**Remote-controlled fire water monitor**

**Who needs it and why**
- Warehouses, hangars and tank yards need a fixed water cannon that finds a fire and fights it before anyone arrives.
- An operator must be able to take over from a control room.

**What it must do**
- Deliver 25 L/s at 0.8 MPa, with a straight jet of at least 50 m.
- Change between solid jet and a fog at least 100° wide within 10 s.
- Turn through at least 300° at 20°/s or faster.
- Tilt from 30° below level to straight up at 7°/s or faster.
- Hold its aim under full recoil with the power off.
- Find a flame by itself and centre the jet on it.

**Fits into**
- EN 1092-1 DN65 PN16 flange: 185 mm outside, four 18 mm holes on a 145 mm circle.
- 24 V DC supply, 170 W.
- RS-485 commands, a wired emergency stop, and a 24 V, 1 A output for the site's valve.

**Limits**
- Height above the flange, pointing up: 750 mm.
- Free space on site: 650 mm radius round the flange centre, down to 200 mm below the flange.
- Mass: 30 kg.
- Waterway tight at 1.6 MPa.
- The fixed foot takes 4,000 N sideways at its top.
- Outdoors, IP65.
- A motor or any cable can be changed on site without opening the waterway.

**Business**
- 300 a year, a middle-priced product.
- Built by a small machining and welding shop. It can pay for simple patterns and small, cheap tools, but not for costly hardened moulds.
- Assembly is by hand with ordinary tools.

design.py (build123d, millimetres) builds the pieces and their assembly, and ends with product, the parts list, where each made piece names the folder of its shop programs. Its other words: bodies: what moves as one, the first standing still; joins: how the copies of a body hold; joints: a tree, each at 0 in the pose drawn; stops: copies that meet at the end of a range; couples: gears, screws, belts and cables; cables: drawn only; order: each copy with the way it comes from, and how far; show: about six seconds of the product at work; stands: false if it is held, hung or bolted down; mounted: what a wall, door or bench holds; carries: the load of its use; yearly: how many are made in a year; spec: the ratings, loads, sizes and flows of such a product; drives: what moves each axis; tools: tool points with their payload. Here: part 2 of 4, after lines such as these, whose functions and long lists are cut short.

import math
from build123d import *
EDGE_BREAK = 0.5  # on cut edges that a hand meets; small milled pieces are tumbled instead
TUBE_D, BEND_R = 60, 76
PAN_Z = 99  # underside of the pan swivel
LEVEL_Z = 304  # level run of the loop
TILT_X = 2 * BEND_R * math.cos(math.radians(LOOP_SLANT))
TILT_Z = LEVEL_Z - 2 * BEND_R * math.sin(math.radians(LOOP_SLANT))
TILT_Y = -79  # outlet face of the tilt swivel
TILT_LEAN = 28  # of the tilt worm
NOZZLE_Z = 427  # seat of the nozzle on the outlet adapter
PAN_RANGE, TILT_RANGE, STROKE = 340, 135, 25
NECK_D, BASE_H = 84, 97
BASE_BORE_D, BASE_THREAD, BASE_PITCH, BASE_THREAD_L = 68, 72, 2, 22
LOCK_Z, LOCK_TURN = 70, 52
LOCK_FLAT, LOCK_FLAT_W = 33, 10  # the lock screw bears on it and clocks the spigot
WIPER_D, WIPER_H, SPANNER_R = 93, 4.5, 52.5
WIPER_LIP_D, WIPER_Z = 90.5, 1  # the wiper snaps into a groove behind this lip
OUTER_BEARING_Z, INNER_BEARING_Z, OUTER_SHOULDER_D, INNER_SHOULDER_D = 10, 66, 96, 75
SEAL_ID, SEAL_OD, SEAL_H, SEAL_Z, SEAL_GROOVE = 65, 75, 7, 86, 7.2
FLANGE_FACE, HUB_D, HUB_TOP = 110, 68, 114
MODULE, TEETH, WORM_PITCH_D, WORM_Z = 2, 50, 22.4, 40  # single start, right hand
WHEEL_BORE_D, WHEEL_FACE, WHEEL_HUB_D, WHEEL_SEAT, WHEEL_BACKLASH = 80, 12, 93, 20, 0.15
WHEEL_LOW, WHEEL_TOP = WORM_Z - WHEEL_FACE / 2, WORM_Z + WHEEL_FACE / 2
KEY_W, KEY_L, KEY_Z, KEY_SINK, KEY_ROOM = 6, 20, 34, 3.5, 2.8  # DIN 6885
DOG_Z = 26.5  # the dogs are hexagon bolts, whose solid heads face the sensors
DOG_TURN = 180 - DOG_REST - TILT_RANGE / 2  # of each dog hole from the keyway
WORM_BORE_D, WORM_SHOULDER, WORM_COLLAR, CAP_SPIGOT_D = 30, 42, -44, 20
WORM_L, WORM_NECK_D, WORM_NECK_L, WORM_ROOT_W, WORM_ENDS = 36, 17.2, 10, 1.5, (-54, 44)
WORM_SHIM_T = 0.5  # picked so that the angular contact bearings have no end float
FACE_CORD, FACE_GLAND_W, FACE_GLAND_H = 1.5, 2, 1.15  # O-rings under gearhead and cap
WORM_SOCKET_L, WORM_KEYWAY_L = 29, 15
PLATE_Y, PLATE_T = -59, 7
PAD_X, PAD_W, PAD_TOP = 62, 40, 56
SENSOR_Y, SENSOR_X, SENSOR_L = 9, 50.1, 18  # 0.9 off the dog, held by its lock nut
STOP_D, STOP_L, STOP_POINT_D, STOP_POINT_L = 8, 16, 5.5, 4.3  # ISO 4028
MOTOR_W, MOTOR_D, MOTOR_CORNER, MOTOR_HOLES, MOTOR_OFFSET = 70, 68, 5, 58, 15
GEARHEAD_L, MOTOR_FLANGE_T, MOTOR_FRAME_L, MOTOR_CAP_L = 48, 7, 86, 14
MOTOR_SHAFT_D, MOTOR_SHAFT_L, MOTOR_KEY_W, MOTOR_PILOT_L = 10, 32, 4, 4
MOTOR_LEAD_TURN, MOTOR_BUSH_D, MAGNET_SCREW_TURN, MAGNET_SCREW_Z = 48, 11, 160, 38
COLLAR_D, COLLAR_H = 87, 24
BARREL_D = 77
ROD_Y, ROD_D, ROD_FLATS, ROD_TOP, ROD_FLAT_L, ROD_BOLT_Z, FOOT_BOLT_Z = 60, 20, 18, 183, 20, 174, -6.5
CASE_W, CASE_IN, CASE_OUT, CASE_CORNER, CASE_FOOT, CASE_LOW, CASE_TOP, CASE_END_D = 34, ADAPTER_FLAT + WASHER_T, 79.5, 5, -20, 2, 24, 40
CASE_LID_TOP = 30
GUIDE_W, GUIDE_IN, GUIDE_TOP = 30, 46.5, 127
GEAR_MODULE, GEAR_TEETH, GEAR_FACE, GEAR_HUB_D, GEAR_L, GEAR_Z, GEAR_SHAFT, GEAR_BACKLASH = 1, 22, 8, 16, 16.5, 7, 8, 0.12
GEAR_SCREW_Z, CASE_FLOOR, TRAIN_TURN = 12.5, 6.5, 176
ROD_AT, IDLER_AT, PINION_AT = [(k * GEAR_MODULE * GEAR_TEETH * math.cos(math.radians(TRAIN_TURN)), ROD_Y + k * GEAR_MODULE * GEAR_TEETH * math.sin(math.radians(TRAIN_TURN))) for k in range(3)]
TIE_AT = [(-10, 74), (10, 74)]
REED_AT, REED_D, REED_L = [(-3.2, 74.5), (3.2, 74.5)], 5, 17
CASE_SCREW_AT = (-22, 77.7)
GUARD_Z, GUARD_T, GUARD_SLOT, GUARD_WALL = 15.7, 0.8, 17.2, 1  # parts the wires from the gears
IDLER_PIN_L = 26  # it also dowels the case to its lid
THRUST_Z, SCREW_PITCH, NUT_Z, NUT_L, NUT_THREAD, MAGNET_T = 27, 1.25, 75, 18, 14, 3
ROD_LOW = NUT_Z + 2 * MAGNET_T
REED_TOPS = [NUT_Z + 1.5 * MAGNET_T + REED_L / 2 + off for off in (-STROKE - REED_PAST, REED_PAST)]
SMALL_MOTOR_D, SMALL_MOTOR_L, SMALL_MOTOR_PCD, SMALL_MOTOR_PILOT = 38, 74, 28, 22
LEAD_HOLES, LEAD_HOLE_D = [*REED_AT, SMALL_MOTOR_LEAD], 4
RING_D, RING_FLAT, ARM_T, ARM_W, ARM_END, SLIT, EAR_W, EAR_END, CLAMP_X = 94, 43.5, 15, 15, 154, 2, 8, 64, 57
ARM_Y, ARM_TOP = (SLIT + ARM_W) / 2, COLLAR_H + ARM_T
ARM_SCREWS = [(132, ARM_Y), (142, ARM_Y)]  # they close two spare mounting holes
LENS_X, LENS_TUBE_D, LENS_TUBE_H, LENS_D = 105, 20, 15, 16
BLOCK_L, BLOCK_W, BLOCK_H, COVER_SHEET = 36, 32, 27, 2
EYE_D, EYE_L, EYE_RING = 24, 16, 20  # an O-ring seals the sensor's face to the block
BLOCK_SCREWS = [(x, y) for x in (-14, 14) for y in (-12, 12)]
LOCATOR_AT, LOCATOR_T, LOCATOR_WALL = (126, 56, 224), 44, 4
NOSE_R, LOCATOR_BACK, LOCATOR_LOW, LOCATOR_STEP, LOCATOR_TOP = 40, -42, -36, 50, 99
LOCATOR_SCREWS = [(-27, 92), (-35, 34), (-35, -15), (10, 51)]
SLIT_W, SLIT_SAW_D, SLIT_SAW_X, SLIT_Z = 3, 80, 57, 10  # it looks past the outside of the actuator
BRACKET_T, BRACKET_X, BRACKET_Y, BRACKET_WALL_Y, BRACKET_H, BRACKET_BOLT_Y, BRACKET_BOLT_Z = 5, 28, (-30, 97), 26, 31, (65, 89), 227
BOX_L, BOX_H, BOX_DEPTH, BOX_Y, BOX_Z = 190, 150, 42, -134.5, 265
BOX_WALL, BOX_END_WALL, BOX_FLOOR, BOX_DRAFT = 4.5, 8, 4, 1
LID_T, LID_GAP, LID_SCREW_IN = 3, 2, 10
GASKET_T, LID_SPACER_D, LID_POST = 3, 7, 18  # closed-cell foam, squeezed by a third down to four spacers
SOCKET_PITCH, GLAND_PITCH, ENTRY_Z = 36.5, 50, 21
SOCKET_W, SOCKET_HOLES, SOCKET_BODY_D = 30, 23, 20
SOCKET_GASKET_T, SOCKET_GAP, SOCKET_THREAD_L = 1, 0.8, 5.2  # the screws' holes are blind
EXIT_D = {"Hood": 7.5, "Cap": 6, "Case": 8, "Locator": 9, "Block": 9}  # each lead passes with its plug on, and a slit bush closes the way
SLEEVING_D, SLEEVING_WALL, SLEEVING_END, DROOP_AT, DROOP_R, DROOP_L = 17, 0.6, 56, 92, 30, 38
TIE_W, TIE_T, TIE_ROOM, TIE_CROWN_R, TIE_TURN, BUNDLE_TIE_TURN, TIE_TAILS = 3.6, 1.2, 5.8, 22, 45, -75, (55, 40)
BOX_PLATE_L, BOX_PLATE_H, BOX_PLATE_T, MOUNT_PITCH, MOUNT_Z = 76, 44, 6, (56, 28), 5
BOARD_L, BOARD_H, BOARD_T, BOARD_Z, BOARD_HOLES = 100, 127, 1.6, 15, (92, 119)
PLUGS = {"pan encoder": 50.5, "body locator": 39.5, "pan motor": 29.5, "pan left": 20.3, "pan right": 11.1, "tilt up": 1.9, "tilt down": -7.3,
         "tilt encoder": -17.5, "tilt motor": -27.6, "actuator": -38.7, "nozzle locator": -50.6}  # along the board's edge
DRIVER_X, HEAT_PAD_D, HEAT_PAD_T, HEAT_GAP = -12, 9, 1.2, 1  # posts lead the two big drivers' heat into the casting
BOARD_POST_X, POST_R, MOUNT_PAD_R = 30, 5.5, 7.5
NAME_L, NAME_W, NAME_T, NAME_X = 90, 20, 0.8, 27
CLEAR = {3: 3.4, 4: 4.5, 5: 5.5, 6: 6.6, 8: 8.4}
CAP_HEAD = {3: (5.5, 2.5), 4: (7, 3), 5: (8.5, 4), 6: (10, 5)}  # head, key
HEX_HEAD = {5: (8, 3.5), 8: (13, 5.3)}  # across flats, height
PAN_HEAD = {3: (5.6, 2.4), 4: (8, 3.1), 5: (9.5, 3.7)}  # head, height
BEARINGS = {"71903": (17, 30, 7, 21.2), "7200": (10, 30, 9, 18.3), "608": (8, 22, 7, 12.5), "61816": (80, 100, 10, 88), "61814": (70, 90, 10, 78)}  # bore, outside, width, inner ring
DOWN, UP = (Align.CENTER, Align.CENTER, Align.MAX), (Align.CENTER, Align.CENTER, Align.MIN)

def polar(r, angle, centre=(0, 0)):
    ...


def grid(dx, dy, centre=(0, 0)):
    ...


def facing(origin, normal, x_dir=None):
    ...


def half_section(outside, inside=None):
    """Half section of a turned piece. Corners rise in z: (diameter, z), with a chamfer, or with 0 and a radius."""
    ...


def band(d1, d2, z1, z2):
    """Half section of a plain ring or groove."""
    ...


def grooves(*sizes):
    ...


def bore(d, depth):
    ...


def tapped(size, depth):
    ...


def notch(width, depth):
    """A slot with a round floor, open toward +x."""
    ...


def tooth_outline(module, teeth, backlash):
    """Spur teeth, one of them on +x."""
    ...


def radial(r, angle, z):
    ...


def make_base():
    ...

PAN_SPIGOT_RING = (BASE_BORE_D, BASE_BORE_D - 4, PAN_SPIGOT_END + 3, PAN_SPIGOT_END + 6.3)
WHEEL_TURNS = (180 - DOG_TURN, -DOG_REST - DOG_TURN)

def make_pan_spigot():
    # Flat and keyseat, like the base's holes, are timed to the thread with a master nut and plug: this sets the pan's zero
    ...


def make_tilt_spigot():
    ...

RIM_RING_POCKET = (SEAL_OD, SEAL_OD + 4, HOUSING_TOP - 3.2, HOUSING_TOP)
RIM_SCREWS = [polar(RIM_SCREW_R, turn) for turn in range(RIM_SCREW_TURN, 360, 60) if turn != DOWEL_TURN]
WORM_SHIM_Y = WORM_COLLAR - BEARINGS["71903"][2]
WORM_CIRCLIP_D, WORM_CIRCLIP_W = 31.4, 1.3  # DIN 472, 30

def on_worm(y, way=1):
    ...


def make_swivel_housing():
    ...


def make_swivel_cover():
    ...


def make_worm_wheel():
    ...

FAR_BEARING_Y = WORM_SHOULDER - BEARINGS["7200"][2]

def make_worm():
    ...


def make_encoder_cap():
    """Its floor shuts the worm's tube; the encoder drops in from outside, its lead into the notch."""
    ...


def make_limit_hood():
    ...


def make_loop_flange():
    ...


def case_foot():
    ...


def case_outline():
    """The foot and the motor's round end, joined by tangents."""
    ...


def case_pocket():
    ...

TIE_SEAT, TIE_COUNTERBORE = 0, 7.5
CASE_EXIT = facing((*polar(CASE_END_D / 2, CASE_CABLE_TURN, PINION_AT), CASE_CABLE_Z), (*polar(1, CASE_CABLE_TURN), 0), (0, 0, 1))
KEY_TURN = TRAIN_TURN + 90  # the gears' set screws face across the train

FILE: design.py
def make_gear_case():
    with BuildPart() as case:
        extrude(Pos(0, 0, CASE_LOW) * case_outline(), CASE_TOP - CASE_LOW, dir=(0, 0, 1))
        extrude(Pos(0, 0, CASE_FOOT) * case_foot(), CASE_LOW - CASE_FOOT)
        extrude(Pos(0, 0, CASE_FLOOR) * case_pocket(), CASE_TOP - CASE_FLOOR, dir=(0, 0, 1), mode=Mode.SUBTRACT)
        with Locations((*IDLER_AT, CASE_FLOOR)):
            bore(GEAR_SHAFT - 0.03, CASE_FLOOR - CASE_LOW)
        with Locations(*[(x, y, CASE_TOP) for x, y in TIE_AT]):
            bore(CLEAR[4], CASE_TOP - CASE_FOOT)
        with Locations(*[(x, y, TIE_SEAT) for x, y in TIE_AT]):
            bore(TIE_COUNTERBORE, TIE_SEAT - CASE_FOOT)
        with Locations((*CASE_SCREW_AT, CASE_TOP)):
            tapped(3, 8)
        with Locations(radial(CASE_OUT, 90, FOOT_BOLT_Z)):
            bore(CLEAR[8], CASE_OUT - CASE_IN)
        with Locations(CASE_EXIT):
            notch(EXIT_D["Case"], 6)
    return case.part


def make_wire_guard():
    """Hangs under the lid: a floor over the teeth and a wall round the hubs. The wires are laid on it before the case goes on."""
    with BuildPart() as guard:
        with BuildSketch(Plane.XY.offset(GUARD_Z)):
            offset(case_pocket(), -0.4)
            with Locations(*TIE_AT):
                Circle(CLEAR[4] / 2 + 0.2, mode=Mode.SUBTRACT)
        extrude(amount=GUARD_T)
        for width, mode in ((GUARD_SLOT + 2 * GUARD_WALL, Mode.ADD), (GUARD_SLOT, Mode.SUBTRACT)):
            with BuildSketch(Plane.XY.offset(GUARD_Z)):
                SlotCenterPoint(IDLER_AT, PINION_AT, width)
            extrude(amount=CASE_TOP - GUARD_Z, mode=mode)
        with Locations(*[Pos(*at) * radial(GUARD_SLOT, KEY_TURN, GEAR_Z + GEAR_SCREW_Z) for at in (ROD_AT, PINION_AT)]):
            bore(5, GUARD_SLOT)  # for the set screws
    return guard.part


SMALL_MOTOR_SCREWS = [polar(SMALL_MOTOR_PCD / 2, 45 + 90 * k, PINION_AT) for k in range(4)]
THRUST_D, THRUST_W, THRUST_SHOULDER_D = *BEARINGS["608"][1:3], 19
DOWEL_HOLE_L = CASE_LOW + IDLER_PIN_L + 0.5 - CASE_TOP


def make_case_lid():
    """Case, guide tube and motor are bedded on it with silicone sealant."""
    with BuildPart() as lid:
        extrude(Pos(0, 0, CASE_TOP) * case_outline(), CASE_LID_TOP - CASE_TOP, dir=(0, 0, 1))
        with Locations((0, 0, CASE_LID_TOP)):
            for places, d in (([ROD_AT], THRUST_SHOULDER_D), ([PINION_AT], SMALL_MOTOR_PILOT + 0.1), (TIE_AT, CLEAR[4]), ([CASE_SCREW_AT, *SMALL_MOTOR_SCREWS], CLEAR[3]), (LEAD_HOLES, LEAD_HOLE_D)):
                with Locations(*places):
                    bore(d, CASE_LID_TOP - CASE_TOP)
            with Locations(ROD_AT):
                bore(THRUST_D, CASE_LID_TOP - THRUST_Z)
        with Locations(*[(x, y, CASE_TOP) for x, y in SMALL_MOTOR_SCREWS]):
            Cone(3.4, CLEAR[3] / 2, 3.4 - CLEAR[3] / 2, align=UP, mode=Mode.SUBTRACT)
        with Locations(facing((*IDLER_AT, CASE_TOP), (0, 0, -1))):
            bore(GEAR_SHAFT + 0.1, DOWEL_HOLE_L)
    return lid.part


def guide_outline():
    with BuildSketch() as outline:
        with Locations((0, (GUIDE_IN + CASE_OUT) / 2)):
            RectangleRounded(GUIDE_W, CASE_OUT - GUIDE_IN, CASE_CORNER)
    return outline.sketch


TIE_THREAD_L = 12
GUIDE_LEAD_IN, GUIDE_LEAD_ANGLE, GUIDE_LEAD_ROUND = 1.5, 15, 2  # ISO 3601-2 lead-in at both mouths; the rod's O-ring enters greased, from the bearing's end
GUIDE_SHOULDER, GUIDE_MOUTH_D = THRUST_Z + THRUST_W, ROD_D + 2 * GUIDE_LEAD_IN * math.tan(math.radians(GUIDE_LEAD_ANGLE))
GUIDE_BORE = [(THRUST_D, CASE_LID_TOP), (THRUST_D, GUIDE_SHOULDER), (GUIDE_MOUTH_D, GUIDE_SHOULDER), (ROD_D, GUIDE_SHOULDER + GUIDE_LEAD_IN, 0, GUIDE_LEAD_ROUND),
              (ROD_D, GUIDE_TOP - GUIDE_LEAD_IN, 0, GUIDE_LEAD_ROUND), (GUIDE_MOUTH_D, GUIDE_TOP)]


def make_guide_tube():
    with BuildPart() as guide:
        extrude(Pos(0, 0, CASE_LID_TOP) * guide_outline(), GUIDE_TOP - CASE_LID_TOP)
        revolve(Pos(*ROD_AT) * half_section(GUIDE_BORE), Axis((*ROD_AT, 0), (0, 0, 1)), mode=Mode.SUBTRACT)
        with Locations(*[facing((x, y, CASE_LID_TOP), (0, 0, -1)) for x, y in TIE_AT]):
            tapped(4, TIE_THREAD_L)
        for (x, y), top in zip(REED_AT, REED_TOPS):
            with Locations((x, y, top)):
                bore(REED_D + 0.2, top - CASE_LID_TOP)
    return guide.part


GEAR_OUTSIDE = [(GEAR_MODULE * (GEAR_TEETH + 2), 0), (GEAR_MODULE * (GEAR_TEETH + 2), GEAR_FACE), (GEAR_HUB_D, GEAR_FACE), (GEAR_HUB_D, GEAR_L, 0.4)]
GEAR_BORE = GEAR_SHAFT + 0.03


def make_gear():
    with BuildPart() as gear:
        extrude(tooth_outline(GEAR_MODULE, GEAR_TEETH, GEAR_BACKLASH), GEAR_FACE, dir=(0, 0, 1))
        revolve(half_section(GEAR_OUTSIDE[2:]), Axis.Z)
        with Locations((0, 0, GEAR_L)):
            bore(GEAR_BORE, GEAR_L)
        with Locations(radial(GEAR_HUB_D / 2, 0, GEAR_SCREW_Z)):
            bore(4, GEAR_HUB_D / 2)
    return gear.part


SCREW_TOP, SCREW_STOP, SHAFT_FLAT = NUT_Z + NUT_L, NUT_Z - STROKE, 3
THRUST_JOURNAL = GEAR_SHAFT + 0.005  # k5
LEAD_SCREW_OUTSIDE = [(GEAR_SHAFT - 0.02, GEAR_Z, 0.5), (GEAR_SHAFT - 0.02, THRUST_Z - 0.7), (THRUST_JOURNAL, THRUST_Z - 0.2), (THRUST_JOURNAL, THRUST_Z + THRUST_W),
                      (12, THRUST_Z + THRUST_W, 0.2), (12, SCREW_STOP, 0.3), (8, SCREW_STOP), (8, SCREW_TOP, 0.7)]
LEAD_SCREW_RELIEF = (8, 6.3, SCREW_STOP, SCREW_STOP + 2.5)
LEAD_SCREW_CIRCLIP = (THRUST_JOURNAL, 7.6, THRUST_Z - 0.9, THRUST_Z)  # DIN 471, 8
STOP_THREAD_L = 9


def make_lead_screw():
    with BuildPart() as screw:
        revolve(half_section(LEAD_SCREW_OUTSIDE), Axis.Z)
        grooves(LEAD_SCREW_RELIEF, LEAD_SCREW_CIRCLIP)
        with Locations((SHAFT_FLAT, 0, GEAR_Z)):
            Box(GEAR_SHAFT, GEAR_SHAFT, GEAR_L, align=(Align.MIN, Align.CENTER, Align.MIN), mode=Mode.SUBTRACT)
        with Locations((0, 0, SCREW_TOP)):
            tapped(4, STOP_THREAD_L)
    return screw.part


NUT_OUTSIDE = [(ROD_D - 0.6, NUT_Z, 0.3), (ROD_D - 0.6, NUT_Z + MAGNET_T), (NUT_THREAD, NUT_Z + MAGNET_T), (NUT_THREAD, SCREW_TOP, 0.7)]


def make_lead_nut():
    with BuildPart() as nut:
        revolve(half_section(NUT_OUTSIDE), Axis.Z)
        with Locations((0, 0, SCREW_TOP)):
            bore(8, NUT_L)
    return nut.part


ROD_OUTSIDE = [(ROD_D - 0.1, ROD_LOW, 0.5), (ROD_D - 0.1, ROD_TOP, 1)]
ROD_THREAD_L, ROD_BORE_L = 15, 43
ROD_RING = (ROD_D, ROD_D - 2.5, GUIDE_TOP - 7, GUIDE_TOP - 5)  # keeps water out of the guide


def make_push_rod():
    with BuildPart() as rod:
        revolve(half_section(ROD_OUTSIDE), Axis.Z)
        grooves(ROD_RING)
        with Locations(facing((0, 0, ROD_LOW), (0, 0, -1))):
            bore(NUT_THREAD, ROD_THREAD_L)
            bore(NUT_THREAD - 1, ROD_BORE_L)
        with Locations(*[(0, side * (ROD_FLATS + ROD_D) / 2, ROD_TOP) for side in (-1, 1)]):
            Box(ROD_D, ROD_D, ROD_FLAT_L, align=DOWN, mode=Mode.SUBTRACT)
        with Locations(radial(ROD_D / 2, 90, ROD_BOLT_Z)):
            bore(CLEAR[8], ROD_D)
    return rod.part


# ================================================================ flame locators
def arm_outline():
    with BuildSketch() as outline:
        Circle(RING_D / 2)
        with Locations((0, RING_FLAT)):
            Rectangle(RING_D, RING_D, align=(Align.CENTER, Align.MIN), mode=Mode.SUBTRACT)  # clears the actuator
        with Locations((0, SLIT / 2)):
            Rectangle(ARM_END, ARM_W, align=Align.MIN)
        with Locations((0, -SLIT / 2 - EAR_W)):
            Rectangle(EAR_END, EAR_W + SLIT, align=Align.MIN)
        fillet(outline.vertices().filter_by(lambda v: v.X > RING_D / 3 and abs(math.hypot(v.X, v.Y) - RING_D / 2) < 0.01), 3.2)
    return outline.sketch


def make_sensor_arm():
    with BuildPart() as arm:
        extrude(Pos(0, 0, COLLAR_H) * arm_outline(), ARM_T)
        with Locations((0, 0, ARM_TOP)):
            bore(BARREL_D - 0.05, ARM_T)
            Box(EAR_END, SLIT, ARM_T, align=(Align.MIN, Align.CENTER, Align.MAX), mode=Mode.SUBTRACT)
            with Locations((LENS_X, ARM_Y)):
                bore(10.2, ARM_T)
            with Locations(*ARM_SCREWS):
                tapped(3, 8)
        with Locations(facing((CLAMP_X, -SLIT / 2 - EAR_W, COLLAR_H + ARM_T / 2), (0, -1, 0))):
            bore(CLEAR[5], EAR_W)
            bore(5, EAR_W + SLIT + ARM_W)
    return arm.part


def block_outline():
    with BuildSketch() as outline:
        RectangleRounded(BLOCK_L, BLOCK_W, 2)
    return outline.sketch


EYE_SEAT = EYE_L + FACE_GLAND_H


def make_sensor_block():
    with BuildPart() as block:
        extrude(block_outline(), BLOCK_H)
        with Locations((0, 0, BLOCK_H)):
            bore(10, BLOCK_H)
        with Locations(Rot(180, 0, 0)):
            bore(EYE_D + 0.2, EYE_SEAT)
            with Locations(*BLOCK_SCREWS):
                tapped(3, 8)
    return block.part


def block_lid_outline():
    with BuildSketch() as outline:
        add(block_outline())
        Circle(EXIT_D["Block"] / 2, mode=Mode.SUBTRACT)
        with Locations(*BLOCK_SCREWS):
            Circle(CLEAR[3] / 2, mode=Mode.SUBTRACT)
    return outline.sketch


def plate(outline, thickness):
    with BuildPart() as sheet:
        extrude(outline, thickness, dir=(0, 0, 1))
    return sheet.part


def make_block_lid():
    return plate(block_lid_outline(), COVER_SHEET)


LENS_TUBE_END, LENS_SEAT = -ARM_T - 10, LENS_TUBE_H - 5
LENS_TUBE_OUTSIDE = [(10, LENS_TUBE_END, 0.6), (10, 0), (LENS_TUBE_D, 0, 0.3), (LENS_TUBE_D, LENS_TUBE_H, 0.5)]
LENS_TUBE_INSIDE = [(5.5, LENS_TUBE_END), (5.5, LENS_SEAT), (LENS_D + 0.1, LENS_SEAT), (LENS_D + 0.1, LENS_TUBE_H, 0.3)]


def make_lens_tube():
    with BuildPart() as tube:
        revolve(half_section(LENS_TUBE_OUTSIDE, LENS_TUBE_INSIDE), Axis.Z)
    return tube.part


def locator_outline():
    with BuildSketch() as outline:
        Polygon((LOCATOR_BACK, LOCATOR_LOW), (15, LOCATOR_LOW), (24, 25), (21, 53), (-16, LOCATOR_TOP), (LOCATOR_BACK + 8, LOCATOR_TOP), (LOCATOR_BACK + 8, LOCATOR_STEP), (LOCATOR_BACK, LOCATOR_STEP - 8), align=None)
        Circle(NOSE_R)
        with Locations((0, LOCATOR_LOW)):
            Rectangle(4 * NOSE_R, NOSE_R, align=(Align.CENTER, Align.MAX), mode=Mode.SUBTRACT)
        inside = outline.vertices().filter_by(lambda v: abs(v.Y - LOCATOR_STEP) < 0.01 or (v.X > 20 and 25 < v.Y < 40))
        fillet(inside, 10)
        fillet(outline.vertices().filter_by(lambda v: v.Y > LOCATOR_STEP + 2 and v.X > -20 or v.Y > LOCATOR_TOP - 1 or v.X < LOCATOR_BACK + 0.01), 2)
    return outline.sketch


def locator_pocket():
    with BuildSketch() as pocket:
        Polygon((-29, LOCATOR_LOW + LOCATOR_WALL), (10, LOCATOR_LOW + LOCATOR_WALL), (19, 25), (17, 42), (3, 45), (2, 66), (-13, 86), (-29, 86), align=None)
        with BuildSketch(mode=Mode.PRIVATE) as nose:
            Circle(NOSE_R - LOCATOR_WALL)
            with Locations((0, LOCATOR_LOW + LOCATOR_WALL)):
                Rectangle(NOSE_R, 2 * NOSE_R, align=Align.MIN, mode=Mode.INTERSECT)
        add(nose.sketch)
        fillet(pocket.vertices().filter_by(lambda v: v.X < -10 or v.Y > 40 and abs(v.Y - 45) > 1 or v.X > 12 and v.Y < -30), 6)
    return pocket.sketch


SCANNER_SCREWS, SCANNER_FLOOR, SCANNER_BACK, SCANNER_THREAD_L = [(-6, -15), (-6, 15)], 7.5, -17, 5
LOCATOR_BOLTS = [(BRACKET_BOLT_Z - LOCATOR_AT[2], LOCATOR_AT[1] + LOCATOR_T - y) for y in BRACKET_BOLT_Y]
LOCATOR_CABLE = (-25, LOCATOR_T / 2)
LOCATOR_EXIT = facing((LOCATOR_BACK, *LOCATOR_CABLE), (-1, 0, 0))


def make_locator_housing():
    """The lid closes it at z = 0, bedded on silicone sealant."""
    with BuildPart() as housing:
        extrude(locator_outline(), LOCATOR_T, dir=(0, 0, 1))
        chamfer(housing.edges().group_by(Axis.Z)[0] + housing.edges().group_by(Axis.Z)[-1], EDGE_BREAK)
        extrude(locator_pocket(), LOCATOR_T - SCANNER_FLOOR, dir=(0, 0, 1), mode=Mode.SUBTRACT)
        with Locations(*[facing((x, y, 0), (0, 0, -1)) for x, y in LOCATOR_SCREWS]):
            tapped(3, 8)
        with Locations(*[facing((x, y, LOCATOR_T - SCANNER_FLOOR), (0, 0, -1)) for x, y in SCANNER_SCREWS]):
            tapped(3, SCANNER_THREAD_L)
        with Locations(*[facing((LOCATOR_BACK, y, z), (-1, 0, 0)) for y, z in LOCATOR_BOLTS]):
            tapped(5, 9)
        with Locations(LOCATOR_EXIT):
            bore(EXIT_D["Locator"], NOSE_R / 2)
        with BuildSketch(Plane.XY.offset(SLIT_Z - SLIT_W / 2)):
            with Locations((SLIT_SAW_X, 0)):
                Circle(SLIT_SAW_D / 2)
        extrude(amount=SLIT_W, mode=Mode.SUBTRACT)
    return housing.part


def locator_lid_outline():
    with BuildSketch() as outline:
        add(locator_outline())
        with Locations(*LOCATOR_SCREWS):
            Circle(CLEAR[3] / 2, mode=Mode.SUBTRACT)
    return outline.sketch


def make_locator_lid():
    return plate(locator_lid_outline(), COVER_SHEET)


WINDOW_T, WINDOW_W, WINDOW_FAN, WINDOW_R = 1, 14, 96, NOSE_R - LOCATOR_WALL - 0.1


def make_locator_window():
    """Black daylight-filter acrylic: it stops what the eye sees, and passes the near infrared that the sensor works in."""
    with BuildPart() as window:
        revolve(Rot(0, 0, -WINDOW_FAN / 2) * band(2 * WINDOW_R, 2 * (WINDOW_R - WINDOW_T), -WINDOW_W / 2, WINDOW_W / 2), Axis.Z, WINDOW_FAN)
    return window.part


BRACKET_FACE = LOCATOR_AT[0] + LOCATOR_BACK
BRACKET_R = 1.5 * BRACKET_T
BRACKET_BEND = BRACKET_R + BRACKET_T
BRACKET_SCREWS = [RIM_SCREWS[0], RIM_SCREWS[-1]]


def bracket_floor(end):
    """The bracket's level part, its wall's tongue running to x = end."""
    with BuildSketch() as floor:
        with Locations((BRACKET_X, BRACKET_Y[0])):
            Rectangle(BRACKET_FACE + 4 - BRACKET_X, BRACKET_WALL_Y - BRACKET_T - BRACKET_Y[0], align=Align.MIN)
            Rectangle(BRACKET_FACE - BRACKET_BEND - BRACKET_T - BRACKET_X, BRACKET_Y[1] - BRACKET_Y[0], align=Align.MIN)
        with Locations((BRACKET_X, BRACKET_WALL_Y)):
            Rectangle(end - BRACKET_X, BRACKET_Y[1] - BRACKET_WALL_Y, align=Align.MIN)
        fillet(floor.vertices().filter_by(lambda v: v.X < BRACKET_X + 1 or v.Y < BRACKET_Y[0] + 1), 3)
        Circle(HUB_D / 2 + 0.5, mode=Mode.SUBTRACT)
        with Locations(*BRACKET_SCREWS):
            Circle(CLEAR[5] / 2, mode=Mode.SUBTRACT)
    return floor.sketch


def make_locator_bracket():
    start = BRACKET_FACE - BRACKET_BEND
    with BuildPart() as bracket:
        extrude(bracket_floor(start), BRACKET_T)
        with BuildSketch(Plane.XZ.offset(-BRACKET_Y[1])):
            with Locations((start, BRACKET_BEND)):
                Circle(BRACKET_BEND)
                Circle(BRACKET_R, mode=Mode.SUBTRACT)
                Rectangle(BRACKET_BEND, BRACKET_BEND, align=(Align.MIN, Align.MAX), mode=Mode.INTERSECT)
            with Locations((BRACKET_FACE, BRACKET_BEND)):
                Rectangle(BRACKET_T, BRACKET_H - BRACKET_BEND, align=(Align.MAX, Align.MIN))
        extrude(amount=BRACKET_Y[1] - BRACKET_WALL_Y)
        with Locations(*[facing((BRACKET_FACE, y, BRACKET_BOLT_Z - PAN_Z - FLANGE_FACE), (1, 0, 0)) for y in BRACKET_BOLT_Y]):
            bore(CLEAR[5], BRACKET_T)
    return bracket.part


# ================================================================ junction box
LID_SCREWS = grid(BOX_L - 2 * LID_SCREW_IN, BOX_H - 2 * LID_SCREW_IN)
MOUNT_SCREWS = grid(*MOUNT_PITCH, (0, LEVEL_Z - BOX_Z))
BOARD_SCREWS = [*grid(*BOARD_HOLES), (-BOARD_POST_X, 0), (BOARD_POST_X, 0)]
HEAT_POSTS = [(DRIVER_X, PLUGS[name]) for name in ("pan motor", "tilt motor")]
BOX_PADS = ((BOARD_SCREWS, POST_R, BOARD_Z), (HEAT_POSTS, POST_R, BOARD_Z - HEAT_GAP), (MOUNT_SCREWS, MOUNT_PAD_R, MOUNT_Z))
SOCKET_YS, GLAND_YS = (SOCKET_PITCH, 0, -SOCKET_PITCH), (GLAND_PITCH / 2, -GLAND_PITCH / 2)
BOX_LEAN = BOX_DEPTH * math.tan(math.radians(BOX_DRAFT))


def on_end(side, y, out=0):
    return facing((side * (BOX_L / 2 + out), y, ENTRY_Z), (side, 0, 0), (0, side, 0))


def box_mouth():
    with BuildSketch() as mouth:
        Rectangle(BOX_L - 2 * BOX_END_WALL, BOX_H - 2 * BOX_WALL)
        with Locations(*grid(BOX_L, BOX_H)):
            RectangleRounded(2 * LID_POST, 2 * LID_POST, LID_SCREW_IN / 2, mode=Mode.SUBTRACT)  # posts for the lid's screws
        fillet(mouth.vertices().filter_by(lambda v: abs(v.X) > BOX_L / 2 - BOX_END_WALL - 0.01 or abs(v.Y) > BOX_H / 2 - BOX_WALL - 0.01), 3.5)
    return mouth.sketch


def box_room(stock=0):
    """The inside of the casting, with so much stock on the pads."""
    with BuildPart() as room:
        extrude(Pos(0, 0, BOX_DEPTH) * box_mouth(), BOX_DEPTH - BOX_FLOOR, dir=(0, 0, -1), taper=2 * BOX_DRAFT)
        fillet(room.faces().sort_by(Axis.Z)[0].edges(), 2)
        for places, foot, top in BOX_PADS:
            with Locations(*[(x, y, BOX_FLOOR) for x, y in places]):
                Cone(foot, foot - 0.08 * (top + stock - BOX_FLOOR), top + stock - BOX_FLOOR, align=UP, mode=Mode.SUBTRACT)
        fillet(room.faces().sort_by(Axis.Z)[0].edges().filter_by(GeomType.CIRCLE).filter_by(lambda e: abs(e.radius - POST_R) < 0.001), 2)
    return room.part


def make_junction_box():
    with BuildPart() as box:
        with BuildSketch():
            Rectangle(BOX_L, BOX_H - 2 * BOX_LEAN)
        with BuildSketch(Plane.XY.offset(BOX_DEPTH)):
            Rectangle(BOX_L, BOX_H)
        loft(ruled=True)
        chamfer(box.edges(), EDGE_BREAK)
        add(box_room(), mode=Mode.SUBTRACT)
        with Locations(*[(x, y, BOX_DEPTH) for x, y in LID_SCREWS]):
            tapped(4, 10)
        with Locations(*[(x, y, BOARD_Z) for x, y in BOARD_SCREWS]):
            tapped(3, 8)
        with Locations(*[(x, y, MOUNT_Z) for x, y in MOUNT_SCREWS]):
            bore(CLEAR[6], MOUNT_Z)
        with Locations(*[on_end(1, y) for y in SOCKET_YS]):
            bore(SOCKET_BODY_D + 0.5, 2 * BOX_END_WALL)
            with Locations(*grid(SOCKET_HOLES, SOCKET_HOLES)):
                tapped(3, SOCKET_THREAD_L)
        with Locations(*[on_end(-1, y) for y in GLAND_YS]):
            bore(CABLE_GLAND_D, 2 * BOX_END_WALL)
    return box.part


def lid_outline():
    with BuildSketch() as outline:
        RectangleRounded(BOX_L, BOX_H, 1)
        with Locations(*LID_SCREWS):
            Circle(CLEAR[4] / 2, mode=Mode.SUBTRACT)
    return outline.sketch


def gasket_outline():
    with BuildSketch() as outline:
        add(lid_outline())
        add(box_mouth(), mode=Mode.SUBTRACT)
        with Locations(*LID_SCREWS):
            Circle(LID_SPACER_D / 2 + 0.1, mode=Mode.SUBTRACT)
    return outline.sketch


def box_plate_outline():
    with BuildSketch() as outline:
        RectangleRounded(BOX_PLATE_L, BOX_PLATE_H, 6)
    return outline.sketch


def name_plate_outline():
    with BuildSketch() as outline:
        RectangleRounded(NAME_L, NAME_W, 6)
    return outline.sketch


def board_outline():
    with BuildSketch() as outline:
        Rectangle(BOARD_L, BOARD_H)
        with Locations(*BOARD_SCREWS):
            Circle(1.6, mode=Mode.SUBTRACT)
    return outline.sketch


def make_box_lid():
    return plate(lid_outline(), LID_T)


def make_lid_gasket():
    return plate(gasket_outline(), GASKET_T)


def make_box_plate():
    with BuildPart() as carrier:
        extrude(box_plate_outline(), BOX_PLATE_T)
        with Locations(*[(x, y, BOX_PLATE_T) for x, y in grid(*MOUNT_PITCH)]):
            bore(6, BOX_PLATE_T)
    return carrier.part


def make_name_plate():
    return plate(name_plate_outline(), NAME_T)


def make_control_board():
    return plate(board_outline(), BOARD_T)


# ================================================================ bought parts
def hexagon(across, z1, z2, mode=Mode.ADD):
    extrude(Pos(0, 0, z1) * Face(Wire.make_polygon([polar(across / math.sqrt(3), 60 * k) for k in range(6)])), z2 - z1, dir=(0, 0, 1), mode=mode)


def make_cap_screw(size, length):
    head, key = CAP_HEAD[size]
    with BuildPart() as screw:
        revolve(half_section([(size, -length, 0.12 * size), (size, 0), (head, 0), (head, size, 0.1 * size)]), Axis.Z)
        hexagon(key, 0.45 * size, size, Mode.SUBTRACT)
    return screw.part


def make_pan_screw(size, length):
    head, height = PAN_HEAD[size]
    with BuildPart() as screw:
        revolve(half_section([(size, -length, 0.12 * size), (size, 0), (head, 0), (head, height, 0, 0.55 * height)]), Axis.Z)
        with Locations((0, 0, height)):
            for turn in (0, 90):
                Box(0.55 * head, 0.2 * size, 0.6 * height, rotation=(0, 0, turn), align=DOWN, mode=Mode.SUBTRACT)
    return screw.part


def make_countersunk_screw(size, length):
    with BuildPart() as screw:
        revolve(half_section([(size, -length, 0.1 * size), (size, -0.62 * size), (2.24 * size, 0)]), Axis.Z)
        hexagon(2 * size / 3, -0.44 * size, 0, Mode.SUBTRACT)
    return screw.part


def make_set_screw(size, length):
    with BuildPart() as screw:
        revolve(half_section([(size, -length, min(0.12 * size, 0.6)), (size, 0)]), Axis.Z)
        hexagon(size / 2, -0.39 * min(length, 2 * size), 0, Mode.SUBTRACT)
    return screw.part


def make_stop_screw():
    with BuildPart() as screw:
        revolve(half_section([(STOP_POINT_D, -STOP_L), (STOP_POINT_D, STOP_POINT_L - STOP_L), (STOP_D, STOP_POINT_L - STOP_L, 0.8), (STOP_D, 0, 0.6)]), Axis.Z)
        hexagon(STOP_D / 2, -5, 0, Mode.SUBTRACT)
    return screw.part


def make_hexagon_bolt(size, length):
    flats, height = HEX_HEAD[size]
    corners = round(flats / math.cos(math.radians(30)), 1)
    with BuildPart() as bolt:
        hexagon(flats, 0, height)
        revolve(half_section([(corners, 0), (corners, height, 0.45 * (corners - flats))]), Axis.Z, mode=Mode.INTERSECT)
        revolve(half_section([(size, -length, 0.6), (size, 0)]), Axis.Z)
    return bolt.part


def make_lock_nut():
    with BuildPart() as nut:
        hexagon(16, 0, 8.4)
        revolve(half_section([(15, 8.4), (15, 11.4, 1.1)]), Axis.Z)
        Cylinder(5, 11.4, align=UP, mode=Mode.SUBTRACT)
    return nut.part


def make_ring(inside, outside, height):
    with BuildPart() as ring:
        revolve(band(inside, outside, 0, height), Axis.Z)
    return ring.part


def make_pin(d, length, edge):
    with BuildPart() as pin:
        revolve(half_section([(d, 0, edge), (d, length, edge)]), Axis.Z)
    return pin.part


def make_inner_ring(name):
    inside, outside, width, between = BEARINGS[name]
    with BuildPart() as ring:
        revolve(half_section([(between, 0), (between, width)], [(inside, 0, 0.3), (inside, width, 0.3)]), Axis.Z)
        with Locations((0, 0, width / 2)):
            Torus(between / 2, (outside - inside) / 10)  # its row of balls
    return ring.part


def make_outer_ring(name):
    inside, outside, width, between = BEARINGS[name]
    with BuildPart() as ring:
        revolve(half_section([(outside, 0, 0.3), (outside, width, 0.3)], [(between + 0.1, 0), (between + 0.1, width)]), Axis.Z)
        with Locations((0, 0, width / 2)):
            Torus(between / 2, (outside - inside) / 10 + 0.05, mode=Mode.SUBTRACT)
    return ring.part


def make_o_ring(inside, cord):
    with BuildPart() as ring:
        Torus((inside + cord) / 2, cord / 2)
    return ring.part


def make_cup_seal():
    middle = (SEAL_ID + SEAL_OD) / 2
    with BuildPart() as seal:
        revolve(half_section([(SEAL_OD - 0.4, 0), (SEAL_OD - 0.4, 0.4 * SEAL_H), (SEAL_OD + 1.2, 0.82 * SEAL_H), (SEAL_OD - 1.2, SEAL_H), (middle + 2, SEAL_H), (middle, 0.55 * SEAL_H)],
                             [(SEAL_ID + 0.4, 0), (SEAL_ID + 0.4, 0.4 * SEAL_H), (SEAL_ID - 1.2, 0.82 * SEAL_H), (SEAL_ID + 1.2, SEAL_H), (middle - 2, SEAL_H)]), Axis.Z)
    return seal.part


def make_wiper():
    with BuildPart() as wiper:
        revolve(half_section([(WIPER_D + 0.1, 0), (WIPER_D + 0.1, WIPER_H)], [(NECK_D - 0.6, 0), (NECK_D - 0.6, 1), (NECK_D + 3, 2.5), (NECK_D + 3, WIPER_H)]), Axis.Z)
    return wiper.part


def make_shaft_circlip(groove, thick, back, lug, gap):
    with BuildPart() as ring:
        with BuildSketch():
            with Locations((0, 0.2 * back)):
                Circle(groove / 2 + 0.8 * back)
            with Locations((0, -groove / 4)):
                Rectangle(gap + 1.5 * lug, groove, align=(Align.CENTER, Align.MAX))
            Circle(groove / 2 + lug, mode=Mode.INTERSECT)
            Circle(groove / 2, mode=Mode.SUBTRACT)
            Rectangle(gap, groove, align=(Align.CENTER, Align.MAX), mode=Mode.SUBTRACT)
            with Locations(*[(side * (gap + 0.75 * lug) / 2, -groove / 2 - 0.45 * lug) for side in (-1, 1)]):
                Circle(0.18 * lug, mode=Mode.SUBTRACT)
        extrude(amount=thick)
    return ring.part


def make_bore_circlip():
    with BuildPart() as ring:
        with BuildSketch():
            Circle(WORM_CIRCLIP_D / 2)
            with Locations((0, -0.6)):
                Circle(WORM_CIRCLIP_D / 2 - 2.4, mode=Mode.SUBTRACT)
            with Locations((-4.7, -12), (4.7, -12)):
                Circle(2.3)
                Circle(1, mode=Mode.SUBTRACT)
            Rectangle(5.5, WORM_CIRCLIP_D, align=(Align.CENTER, Align.MAX), mode=Mode.SUBTRACT)
        extrude(amount=1.2)
    return ring.part


def make_key():
    with BuildPart() as key:
        with BuildSketch():
            SlotOverall(KEY_L, KEY_W)
        extrude(amount=KEY_W)
        chamfer(key.edges().group_by(Axis.Z)[0] + key.edges().group_by(Axis.Z)[-1], 0.3)
    return key.part


GREASE_NIPPLE_D = 6  # thread, major diameter
GREASE_NIPPLE_DEEP = 5.5  # length of the thread
GREASE_NIPPLE_AF = 7  # hexagon, across flats
GREASE_NIPPLE_BODY = 3  # height of the hexagon
GREASE_NIPPLE_ANGLE = 0  # the head's lean from the thread's axis
GREASE_NIPPLE_Z = 3  # height at which the head's axis leaves the thread's
GREASE_NIPPLE_OUT = 0  # along the head's axis to its foot
GREASE_NIPPLE_HEAD = 6.5  # diameter of the head's bead, which the coupler grips


def make_grease_nipple_nipple():
    lean = math.radians(GREASE_NIPPLE_ANGLE)
    along = (math.sin(lean), 0, math.cos(lean))
    with BuildPart() as nipple:
        Cylinder(GREASE_NIPPLE_D / 2, GREASE_NIPPLE_DEEP, align=(Align.CENTER, Align.CENTER, Align.MAX))
        chamfer(nipple.edges().group_by(Axis.Z)[0], 0.6)
        with BuildSketch():
            RegularPolygon(GREASE_NIPPLE_AF / 2, 6, major_radius=False, rotation=30)  # a flat faces +x
        extrude(amount=GREASE_NIPPLE_BODY)
        with BuildSketch(Plane(origin=(0, 0, GREASE_NIPPLE_Z), x_dir=(along[2], 0, -along[0]), z_dir=(0, -1, 0))):  # half the head
            f = GREASE_NIPPLE_OUT
            Polygon((0, 0), (3, 0), (3, f), (2.45, f + 1.4), (2.45, f + 2.8), (GREASE_NIPPLE_HEAD / 2, f + 3.8), (GREASE_NIPPLE_HEAD / 2, f + 4.9), (1.6, f + 7.5), (0, f + 7.5), align=None)
        revolve(axis=Axis((0, 0, GREASE_NIPPLE_Z), along))
        with Locations(Plane(origin=(0, 0, GREASE_NIPPLE_Z), x_dir=(along[2], 0, -along[0]), z_dir=along).offset(GREASE_NIPPLE_OUT + 7.5)):
            Cylinder(1, 1, mode=Mode.SUBTRACT)
            with Locations((0, 0, -0.9)):
                Sphere(0.9)  # the ball that closes it
        with Locations((0, 0, -GREASE_NIPPLE_DEEP)):
            Cylinder(1.25, GREASE_NIPPLE_DEEP + GREASE_NIPPLE_Z, align=(Align.CENTER, Align.CENTER, Align.MIN), mode=Mode.SUBTRACT)
    return nipple.part


def make_limit_sensor():
    with BuildPart() as sensor:
        Cylinder(2.5, SENSOR_L, align=UP)
        hexagon(7, PAD_X - SENSOR_X, PAD_X - SENSOR_X + 2.5)  # its lock nut
    return sensor.part


def make_scanner():
    """Flame sensor behind the locator's slit, standing on two feet."""
    height = LOCATOR_T - SCANNER_FLOOR - SLIT_Z
    with BuildPart() as scanner:
        with Locations((SCANNER_SCREWS[0][0], 0)):
            Box(22, 38, 4, align=UP)
            Box(22, 20, height + 7, align=UP)
        with Locations((SCANNER_BACK, 7)):
            Box(7, 4 - LOCATOR_CABLE[0] - 7, LOCATOR_T - SCANNER_FLOOR - LOCATOR_CABLE[1] + 9, align=Align.MIN)  # cable outlet
        with Locations(facing((5, 0, height), (1, 0, 0))):
            Cylinder(5, 5, align=UP)
        with Locations(*[(x, y, 4) for x, y in SCANNER_SCREWS]):
            bore(CLEAR[3], 4)
    return scanner.part

# The gearmotor's frame: the shaft points to +z from the face at z = 0, the motor's middle lies at -x.
def motor_square(z, thick):
    with BuildPart() as square:
        with BuildSketch(Plane.XY.offset(z)):
            with Locations((-MOTOR_OFFSET, 0)):
                RectangleRounded(MOTOR_W, MOTOR_W, MOTOR_CORNER)
                with Locations(*grid(MOTOR_HOLES, MOTOR_HOLES)):
                    Circle(CLEAR[5] / 2, mode=Mode.SUBTRACT)
        extrude(amount=-thick)
    return square.part


def make_gearhead():
    with BuildPart() as gearhead:
        add(motor_square(0, GEARHEAD_L))
        revolve(half_section([(WORM_BORE_D - 0.06, 0), (WORM_BORE_D - 0.06, MOTOR_PILOT_L, 0.4)]), Axis.Z)
        with Locations((0, 0, MOTOR_PILOT_L)):
            bore(MOTOR_SHAFT_D + 0.1, MOTOR_PILOT_L + 12)
    return gearhead.part


def make_motor_flange():
    return motor_square(-GEARHEAD_L, MOTOR_FLANGE_T)


FRAME_END = -GEARHEAD_L - MOTOR_FLANGE_T - MOTOR_FRAME_L
MOTOR_EXIT = Pos(-MOTOR_OFFSET, 0) * radial(MOTOR_D / 2 - 1, MOTOR_LEAD_TURN, FRAME_END - MOTOR_BUSH_D / 2 - 0.5)


def make_motor_frame():
    with BuildPart() as frame:
        with Locations((-MOTOR_OFFSET, 0, FRAME_END)):
            Cylinder(MOTOR_D / 2, MOTOR_FRAME_L, align=UP)
            with Locations(radial(MOTOR_D / 2 - 0.2, MAGNET_SCREW_TURN, MAGNET_SCREW_Z)):
                add(make_pan_screw(3, 1))  # holds the field magnets
    return frame.part


def make_motor_cap():
    end = FRAME_END - MOTOR_CAP_L
    with BuildPart() as cap:
        with Locations((-MOTOR_OFFSET, 0, end)):
            Cylinder(MOTOR_D / 2, MOTOR_CAP_L, align=UP)
            fillet(cap.edges().group_by(Axis.Z)[0], 3)
            Cone(15, 16.5, 2, align=DOWN)  # rear bearing
            with Locations((0, -27), (0, 27)):
                Cylinder(5.5, 3, align=UP, mode=Mode.SUBTRACT)
                with Locations(Location((0, 0, 3), (180, 0, 0))):
                    add(make_pan_screw(4, 4))  # heads of the tie bolts
        with Locations(MOTOR_EXIT):
            Cylinder(MOTOR_BUSH_D / 2, 2, align=UP, mode=Mode.SUBTRACT)
    return cap.part


def make_motor_bush(cable_d):
    with BuildPart() as bush:
        revolve(half_section([(MOTOR_BUSH_D, 0), (MOTOR_BUSH_D, 3), (cable_d + 1.6, 7)], [(cable_d, 0), (cable_d, 7)]), Axis.Z)
    return bush.part


def make_motor_shaft():
    with BuildPart() as shaft:
        revolve(half_section([(MOTOR_SHAFT_D - 0.02, -12), (MOTOR_SHAFT_D - 0.02, MOTOR_SHAFT_L, 0.5)]), Axis.Z)
        with Locations((0, 0, WORM_ENDS[0] - PLATE_Y + 1)):
            Box(MOTOR_SHAFT_D / 2 + 1.5, MOTOR_KEY_W - 0.02, WORM_KEYWAY_L - 3, align=(Align.MIN, Align.CENTER, Align.MIN))  # its key
    return shaft.part


# The pattern motor's frame: the shaft points to -z from the face at z = 0.
def make_small_motor_head():
    with BuildPart() as head:
        revolve(half_section([(SMALL_MOTOR_PILOT, -2.5, 0.3), (SMALL_MOTOR_PILOT, 0), (SMALL_MOTOR_D, 0), (SMALL_MOTOR_D, 3), (SMALL_MOTOR_D - 3, 3), (SMALL_MOTOR_D - 3, 8)]), Axis.Z)
        with Locations((0, 0, 6)):
            bore(GEAR_SHAFT + 0.1, 9)
            with PolarLocations(SMALL_MOTOR_PCD / 2, 4, 45):
                bore(3, 6)
    return head.part


def make_small_motor_can():
    with BuildPart() as can:
        revolve(half_section([(SMALL_MOTOR_D, 3), (SMALL_MOTOR_D, SMALL_MOTOR_L - 2)], [(SMALL_MOTOR_D - 3, 3), (SMALL_MOTOR_D - 3, 8), (0, 8), (0, SMALL_MOTOR_L - 2)]), Axis.Z)
    return can.part


def make_small_motor_cap():
    with BuildPart() as cap:
        revolve(half_section([(SMALL_MOTOR_D, SMALL_MOTOR_L - 2), (SMALL_MOTOR_D, SMALL_MOTOR_L, 0.6), (11, SMALL_MOTOR_L), (11, SMALL_MOTOR_L + 2, 0.8)]), Axis.Z)
        with Locations((-13, 0, SMALL_MOTOR_L), (13, 0, SMALL_MOTOR_L)):
            add(make_pan_screw(3, 1))
    return cap.part


def make_small_motor_shaft():
    with BuildPart() as shaft:
        revolve(half_section([(GEAR_SHAFT, -20, 0.4), (GEAR_SHAFT, 6)]), Axis.Z)
        with Locations((SHAFT_FLAT, 0, -20)):
            Box(GEAR_SHAFT, GEAR_SHAFT, 15, align=(Align.MIN, Align.CENTER, Align.MIN), mode=Mode.SUBTRACT)
    return shaft.part


def socket_flange():
    with BuildSketch() as flange:
        RectangleRounded(SOCKET_W, SOCKET_W, 3)
        Circle(SOCKET_BODY_D / 2, mode=Mode.SUBTRACT)
        with Locations(*grid(SOCKET_HOLES, SOCKET_HOLES)):
            Circle(CLEAR[3] / 2, mode=Mode.SUBTRACT)
    return flange.sketch


def make_socket_gasket():
    return plate(socket_flange(), SOCKET_GASKET_T)


def make_socket(pins):
    with BuildPart() as socket:
        extrude(socket_flange(), 3, dir=(0, 0, 1))
        revolve(half_section([(SOCKET_BODY_D, -12, 0.5), (SOCKET_BODY_D, 3), (22, 3), (22, 15, 0.6)]), Axis.Z)
        with Locations((0, 0, 15)):
            bore(17, 9)
            with PolarLocations(4.5, pins, 45):
                Cylinder(0.8, 9, align=DOWN)  # pins
    return socket.part


def make_socket_cap():
    with BuildPart() as cap:
        revolve(half_section([(25, 6), (25, 17, 1), (19, 17), (17, 20)], [(22, 6), (22, 15), (0, 15), (0, 20)]), Axis.Z)
        with Locations((0, 0, 6)):
            with PolarLocations(12.2, 12):
                Cylinder(1, 9.5, align=UP)  # grip ribs
    return cap.part


def make_socket_rivet():
    with BuildPart() as rivet:
        revolve(half_section([(8, 20), (8, 22, 0, 1.2)], [(2.5, 20), (2.5, 22)]), Axis.Z)
    return rivet.part


CABLE_GLAND_D = 25  # entry thread, major diameter
CABLE_GLAND_TL = 10  # length of the entry thread, from the hexagon
CABLE_GLAND_RING = 1  # sealing ring under the hexagon, squeezed
CABLE_GLAND_S = 30  # spanner size of body and dome nut
CABLE_GLAND_H = 30  # height above the panel, tightened
CABLE_GLAND_HEX = 7.2  # top of the body's hexagon above the panel
CABLE_GLAND_NECK = 25.8  # neck inside the dome nut
CABLE_GLAND_SEAL = 21.6  # outside of the seal
CABLE_GLAND_CMAX = 17  # thickest cable


def gland_hexagon(s, z, h):
    with BuildPart() as flats:
        with Locations((0, 0, z)):
            Cylinder(0.578 * s, h, align=UP)
        chamfer(flats.faces().sort_by(Axis.Z)[-1].edges(), 0.05 * s)
        hexagon(s, z, z + h, Mode.INTERSECT)
    return flats.part


def make_cable_gland_body():
    r, top, end = CABLE_GLAND_D / 2, 0.66 * CABLE_GLAND_H, CABLE_GLAND_RING - CABLE_GLAND_TL
    with BuildPart() as body:
        add(gland_hexagon(CABLE_GLAND_S, CABLE_GLAND_RING, CABLE_GLAND_HEX - CABLE_GLAND_RING))
        with BuildSketch(Plane.XZ):  # entry thread below, neck for the dome nut above
            Polygon((0, end), (r - 0.7, end), (r, end + 0.7), (r, CABLE_GLAND_RING + 0.5), (CABLE_GLAND_NECK / 2, CABLE_GLAND_RING + 0.5), (CABLE_GLAND_NECK / 2, top), (0, top), align=None)
        revolve(axis=Axis.Z)
        with BuildSketch(Plane.XZ):  # cable bore, and the pocket of the seal
            Polygon((0, -CABLE_GLAND_TL - 1), (CABLE_GLAND_CMAX / 2 + 0.4, -CABLE_GLAND_TL - 1), (CABLE_GLAND_CMAX / 2 + 0.4, CABLE_GLAND_HEX), (CABLE_GLAND_SEAL / 2, CABLE_GLAND_HEX), (CABLE_GLAND_SEAL / 2, top + 1), (0, top + 1), align=None)
        revolve(axis=Axis.Z, mode=Mode.SUBTRACT)
    return body.part


def make_cable_gland_seal():
    with BuildPart() as seal:
        with BuildSketch(Plane.XZ):
            grip, back = CABLE_GLAND_CMAX / 2 - 0.25, CABLE_GLAND_SEAL / 2 + 0.15
            Polygon((grip, CABLE_GLAND_HEX), (back, CABLE_GLAND_HEX), (back, 0.7 * CABLE_GLAND_H), (CABLE_GLAND_CMAX / 2 + 0.6, 0.93 * CABLE_GLAND_H), (grip, 0.93 * CABLE_GLAND_H), align=None)
        revolve(axis=Axis.Z)
        with BuildSketch():  # the sealing ring under the hexagon
            Circle(CABLE_GLAND_S / 2)
            Circle(CABLE_GLAND_D / 2 + 0.1, mode=Mode.SUBTRACT)
        extrude(amount=CABLE_GLAND_RING)
    return seal.part


def make_cable_gland_dome_nut():
    low, mouth = CABLE_GLAND_HEX + 1, CABLE_GLAND_CMAX / 2 + 0.7
    with BuildPart() as nut:
        add(gland_hexagon(CABLE_GLAND_S, low, 0.64 * CABLE_GLAND_H - low))
        with BuildSketch(Plane.XZ):  # the rounded dome
            with BuildLine():
                Polyline((0, low), (0.48 * CABLE_GLAND_S, low), (0.48 * CABLE_GLAND_S, 0.7 * CABLE_GLAND_H))
                RadiusArc((0.48 * CABLE_GLAND_S, 0.7 * CABLE_GLAND_H), (mouth + 0.5, CABLE_GLAND_H), -0.42 * CABLE_GLAND_S)
                Polyline((mouth + 0.5, CABLE_GLAND_H), (0, CABLE_GLAND_H), (0, low))
            make_face()
        revolve(axis=Axis.Z)
        with BuildSketch(Plane.XZ):  # thread, then the cone that squeezes the seal
            Polygon((0, low - 1), (CABLE_GLAND_NECK / 2 + 0.05, low - 1), (CABLE_GLAND_NECK / 2 + 0.05, 0.67 * CABLE_GLAND_H), (CABLE_GLAND_SEAL / 2, 0.7 * CABLE_GLAND_H + 0.1), (mouth, 0.93 * CABLE_GLAND_H), (mouth, CABLE_GLAND_H + 1), (0, CABLE_GLAND_H + 1), align=None)
        revolve(axis=Axis.Z, mode=Mode.SUBTRACT)
    return nut.part


def make_cable_bush(place, cable_d, length):
    hole = EXIT_D[place]
    with BuildPart() as bush:
        revolve(half_section([(hole + 0.3, -length, 0.3), (hole + 0.3, 0), (hole + 3, 0), (hole + 3, 1.2, 0, 0.6)], [(cable_d, -length), (cable_d, 1.2)]), Axis.Z)
    return bush.part


def make_gland_insert(holes):
    with BuildPart() as insert:
        with BuildSketch(Plane.XY.offset(CABLE_GLAND_HEX)):
            Circle(SLEEVING_D / 2 - SLEEVING_WALL + 0.1)
            for x, y, d in holes.values():
                with Locations((x, y)):
                    Circle(d / 2, mode=Mode.SUBTRACT)
        extrude(amount=0.6 * CABLE_GLAND_H)
    return insert.part


def make_grey_sleeving():
    """Leaves its gland and droops."""
    with BuildPart() as sleeving:
        with BuildLine(Plane.XZ):
            FilletPolyline((0, 0), (0, DROOP_AT), (DROOP_L, DROOP_AT), radius=DROOP_R)
        with BuildSketch():
            Circle(SLEEVING_D / 2)
            Circle(SLEEVING_D / 2 - SLEEVING_WALL, mode=Mode.SUBTRACT)
        sweep()
    return sleeving.part


def strap_tie(loop, top, tail):
    """Drawn round a loop whose highest point is at y = top; the tail leaves its head toward -x."""
    with BuildPart() as tie:
        with BuildSketch():
            offset(loop, TIE_T)
            with Locations((0, top + 2.3)):
                RectangleRounded(6.4, 4.6, 1)  # its head
                Rectangle(tail, TIE_T, align=(Align.MAX, Align.MIN))
            add(loop, mode=Mode.SUBTRACT)
        extrude(amount=TIE_W / 2, both=True)
    return tie.part


def make_cable_tie():
    """Round the rising bend and the cables that lie on it."""
    lift = TUBE_D / 2 + TIE_ROOM - TIE_CROWN_R
    slope = math.degrees(math.asin((TUBE_D / 2 - TIE_CROWN_R) / lift))
    with BuildSketch() as loop:
        Circle(TUBE_D / 2)
        with Locations((0, lift)):
            Circle(TIE_CROWN_R)
        Polygon(polar(TUBE_D / 2, slope), polar(TIE_CROWN_R, slope, (0, lift)), polar(TIE_CROWN_R, 180 - slope, (0, lift)), polar(TUBE_D / 2, 180 - slope), align=None)
    return strap_tie(loop.sketch, lift + TIE_CROWN_R, TIE_TAILS[0])


def make_bundle_tie():
    """Round the end of the black sleeving."""
    with BuildSketch() as loop:
        Circle(SLEEVING_D / 2)
    return strap_tie(loop.sketch, SLEEVING_D / 2, TIE_TAILS[1])


# ================================================================ places
PAN = Pos(0, 0, PAN_Z)
TILT = facing((TILT_X, TILT_Y, TILT_Z), (0, -1, 0), (-math.sin(math.radians(TILT_LEAN)), 0, -math.cos(math.radians(TILT_LEAN))))
SWIVELS = (PAN, TILT)
SPIGOTS = [swivel * Rot(0, 0, turn) for swivel, turn in zip(SWIVELS, WHEEL_TURNS)]
WORMS = [swivel * on_worm(0) * Rot(0, 0, TEETH * turn) for swivel, turn in zip(SWIVELS, WHEEL_TURNS)]
MOTORS = [swivel * on_worm(PLATE_Y) for swivel in SWIVELS]
NOZZLE = Pos(TILT_X, 0, NOZZLE_Z)
ROD = NOZZLE * Pos(*ROD_AT)
SMALL_MOTOR = NOZZLE * Pos(*PINION_AT, CASE_LID_TOP)
GEARS = [NOZZLE * Location((*at, GEAR_Z), KEY_TURN + k % 2 * 180 / GEAR_TEETH) for k, at in enumerate((ROD_AT, IDLER_AT, PINION_AT))]
BLOCK = NOZZLE * Pos(LENS_X, ARM_Y, COLLAR_H - BLOCK_H)
LENS = NOZZLE * Pos(LENS_X, ARM_Y, ARM_TOP)
LOCATOR = facing((LOCATOR_AT[0], LOCATOR_AT[1] + LOCATOR_T, LOCATOR_AT[2]), (0, -1, 0), (1, 0, 0))
BOX_BACK = -TUBE_D / 2 - BOX_PLATE_T
BOX = facing((BOX_BACK, BOX_Y, BOX_Z), (-1, 0, 0), (0, -1, 0))
SOCKETS, GLANDS = [BOX * on_end(1, y, SOCKET_GAP) for y in SOCKET_YS], [BOX * on_end(-1, y) for y in GLAND_YS]
FLIP = Rot(180, 0, 0)
FLANGE_SCREWS = [(swivel, at) for swivel in SWIVELS for at in RIM_SCREWS if swivel is TILT or at not in BRACKET_SCREWS]


def on_bend(angle, x, r):
    """A place on the rising bend, so many degrees along it and so far from its centre."""
    return x, *polar(r, angle, (-BEND_R, LEVEL_Z - BEND_R))


if __name__ == "__main__":
    housing, cover, wheel, worm, loop_flange = make_swivel_housing(), make_swivel_cover(), make_worm_wheel(), make_worm(), make_loop_flange()
    encoder_cap, hood, gear, key = make_encoder_cap(), make_limit_hood(), make_gear(), make_key()
    gearhead, motor_flange, motor_frame, motor_cap, motor_shaft = make_gearhead(), make_motor_flange(), make_motor_frame(), make_motor_cap(), make_motor_shaft()

    def copies(piece, places):
        return [place * piece for place in places]

    assembly = Compound(children=[
        Pos() * make_base(),  # Base-1
        SPIGOTS[0] * make_pan_spigot(),  # Pan spigot-1
        SPIGOTS[1] * make_tilt_spigot(),  # Tilt spigot-1
        PAN * Pos(0, 0, sum(PAN_SPIGOT_RING[2:]) / 2) * make_o_ring(BASE_BORE_D - 4, 2.5),  # Base O-ring-1
        radial(LOCK_FLAT + 8, LOCK_TURN, LOCK_Z) * make_set_screw(6, 8),  # Lock screw-1
        *copies(housing, SWIVELS),  # Swivel housing
        *copies(cover, SWIVELS),  # Swivel cover
        *copies(make_wiper(), [s * Pos(0, 0, WIPER_Z) for s in SWIVELS]),  # Dust wiper
        *copies(wheel, SPIGOTS),  # Worm wheel
        *copies(key, [s * facing((WHEEL_BORE_D / 2 - KEY_SINK, 0, KEY_Z), (1, 0, 0), (0, 0, 1)) for s in SPIGOTS]),  # Wheel key
        *copies(make_shaft_circlip(76.5, 2.5, 7.4, 8.6, 9.3), [s * Pos(0, 0, WHEEL_TOP) for s in SPIGOTS]),  # Wheel circlip
        *copies(make_hexagon_bolt(5, 6), [SPIGOTS[k] * radial(WHEEL_HUB_D / 2, side * DOG_TURN, DOG_Z) for k, side in ((0, 1), (1, 1), (1, -1))]),  # Limit dog
        *copies(make_inner_ring("61816"), [s * Pos(0, 0, OUTER_BEARING_Z) for s in SPIGOTS]),  # Cover bearing inner
        *copies(make_outer_ring("61816"), [s * Pos(0, 0, OUTER_BEARING_Z) for s in SWIVELS]),  # Cover bearing outer
        *copies(make_inner_ring("61814"), [s * Pos(0, 0, INNER_BEARING_Z) for s in SPIGOTS]),  # Housing bearing inner
        *copies(make_outer_ring("61814"), [s * Pos(0, 0, INNER_BEARING_Z) for s in SWIVELS]),  # Housing bearing outer
        *copies(make_cup_seal(), [s * Pos(0, 0, SEAL_Z) for s in SWIVELS]),  # Cup seal
        *copies(make_o_ring(SEAL_OD, 2.5), [s * Pos(0, 0, RIM_RING_POCKET[2] + 1.25) for s in SWIVELS]),  # Flange O-ring
        *copies(worm, WORMS),  # Worm
        *copies(make_inner_ring("7200"), [s * on_worm(FAR_BEARING_Y) for s in SWIVELS]),  # Far bearing inner
        *copies(make_outer_ring("7200"), [s * on_worm(FAR_BEARING_Y) for s in SWIVELS]),  # Far bearing outer
        *copies(make_inner_ring("71903"), [s * on_worm(WORM_COLLAR, -1) for s in SWIVELS]),  # Near bearing inner
        *copies(make_outer_ring("71903"), [s * on_worm(WORM_COLLAR, -1) for s in SWIVELS]),  # Near bearing outer
        *copies(make_ring(22, WORM_BORE_D - 0.1, WORM_SHIM_T), [s * on_worm(WORM_SHIM_Y, -1) for s in SWIVELS]),  # Worm shim
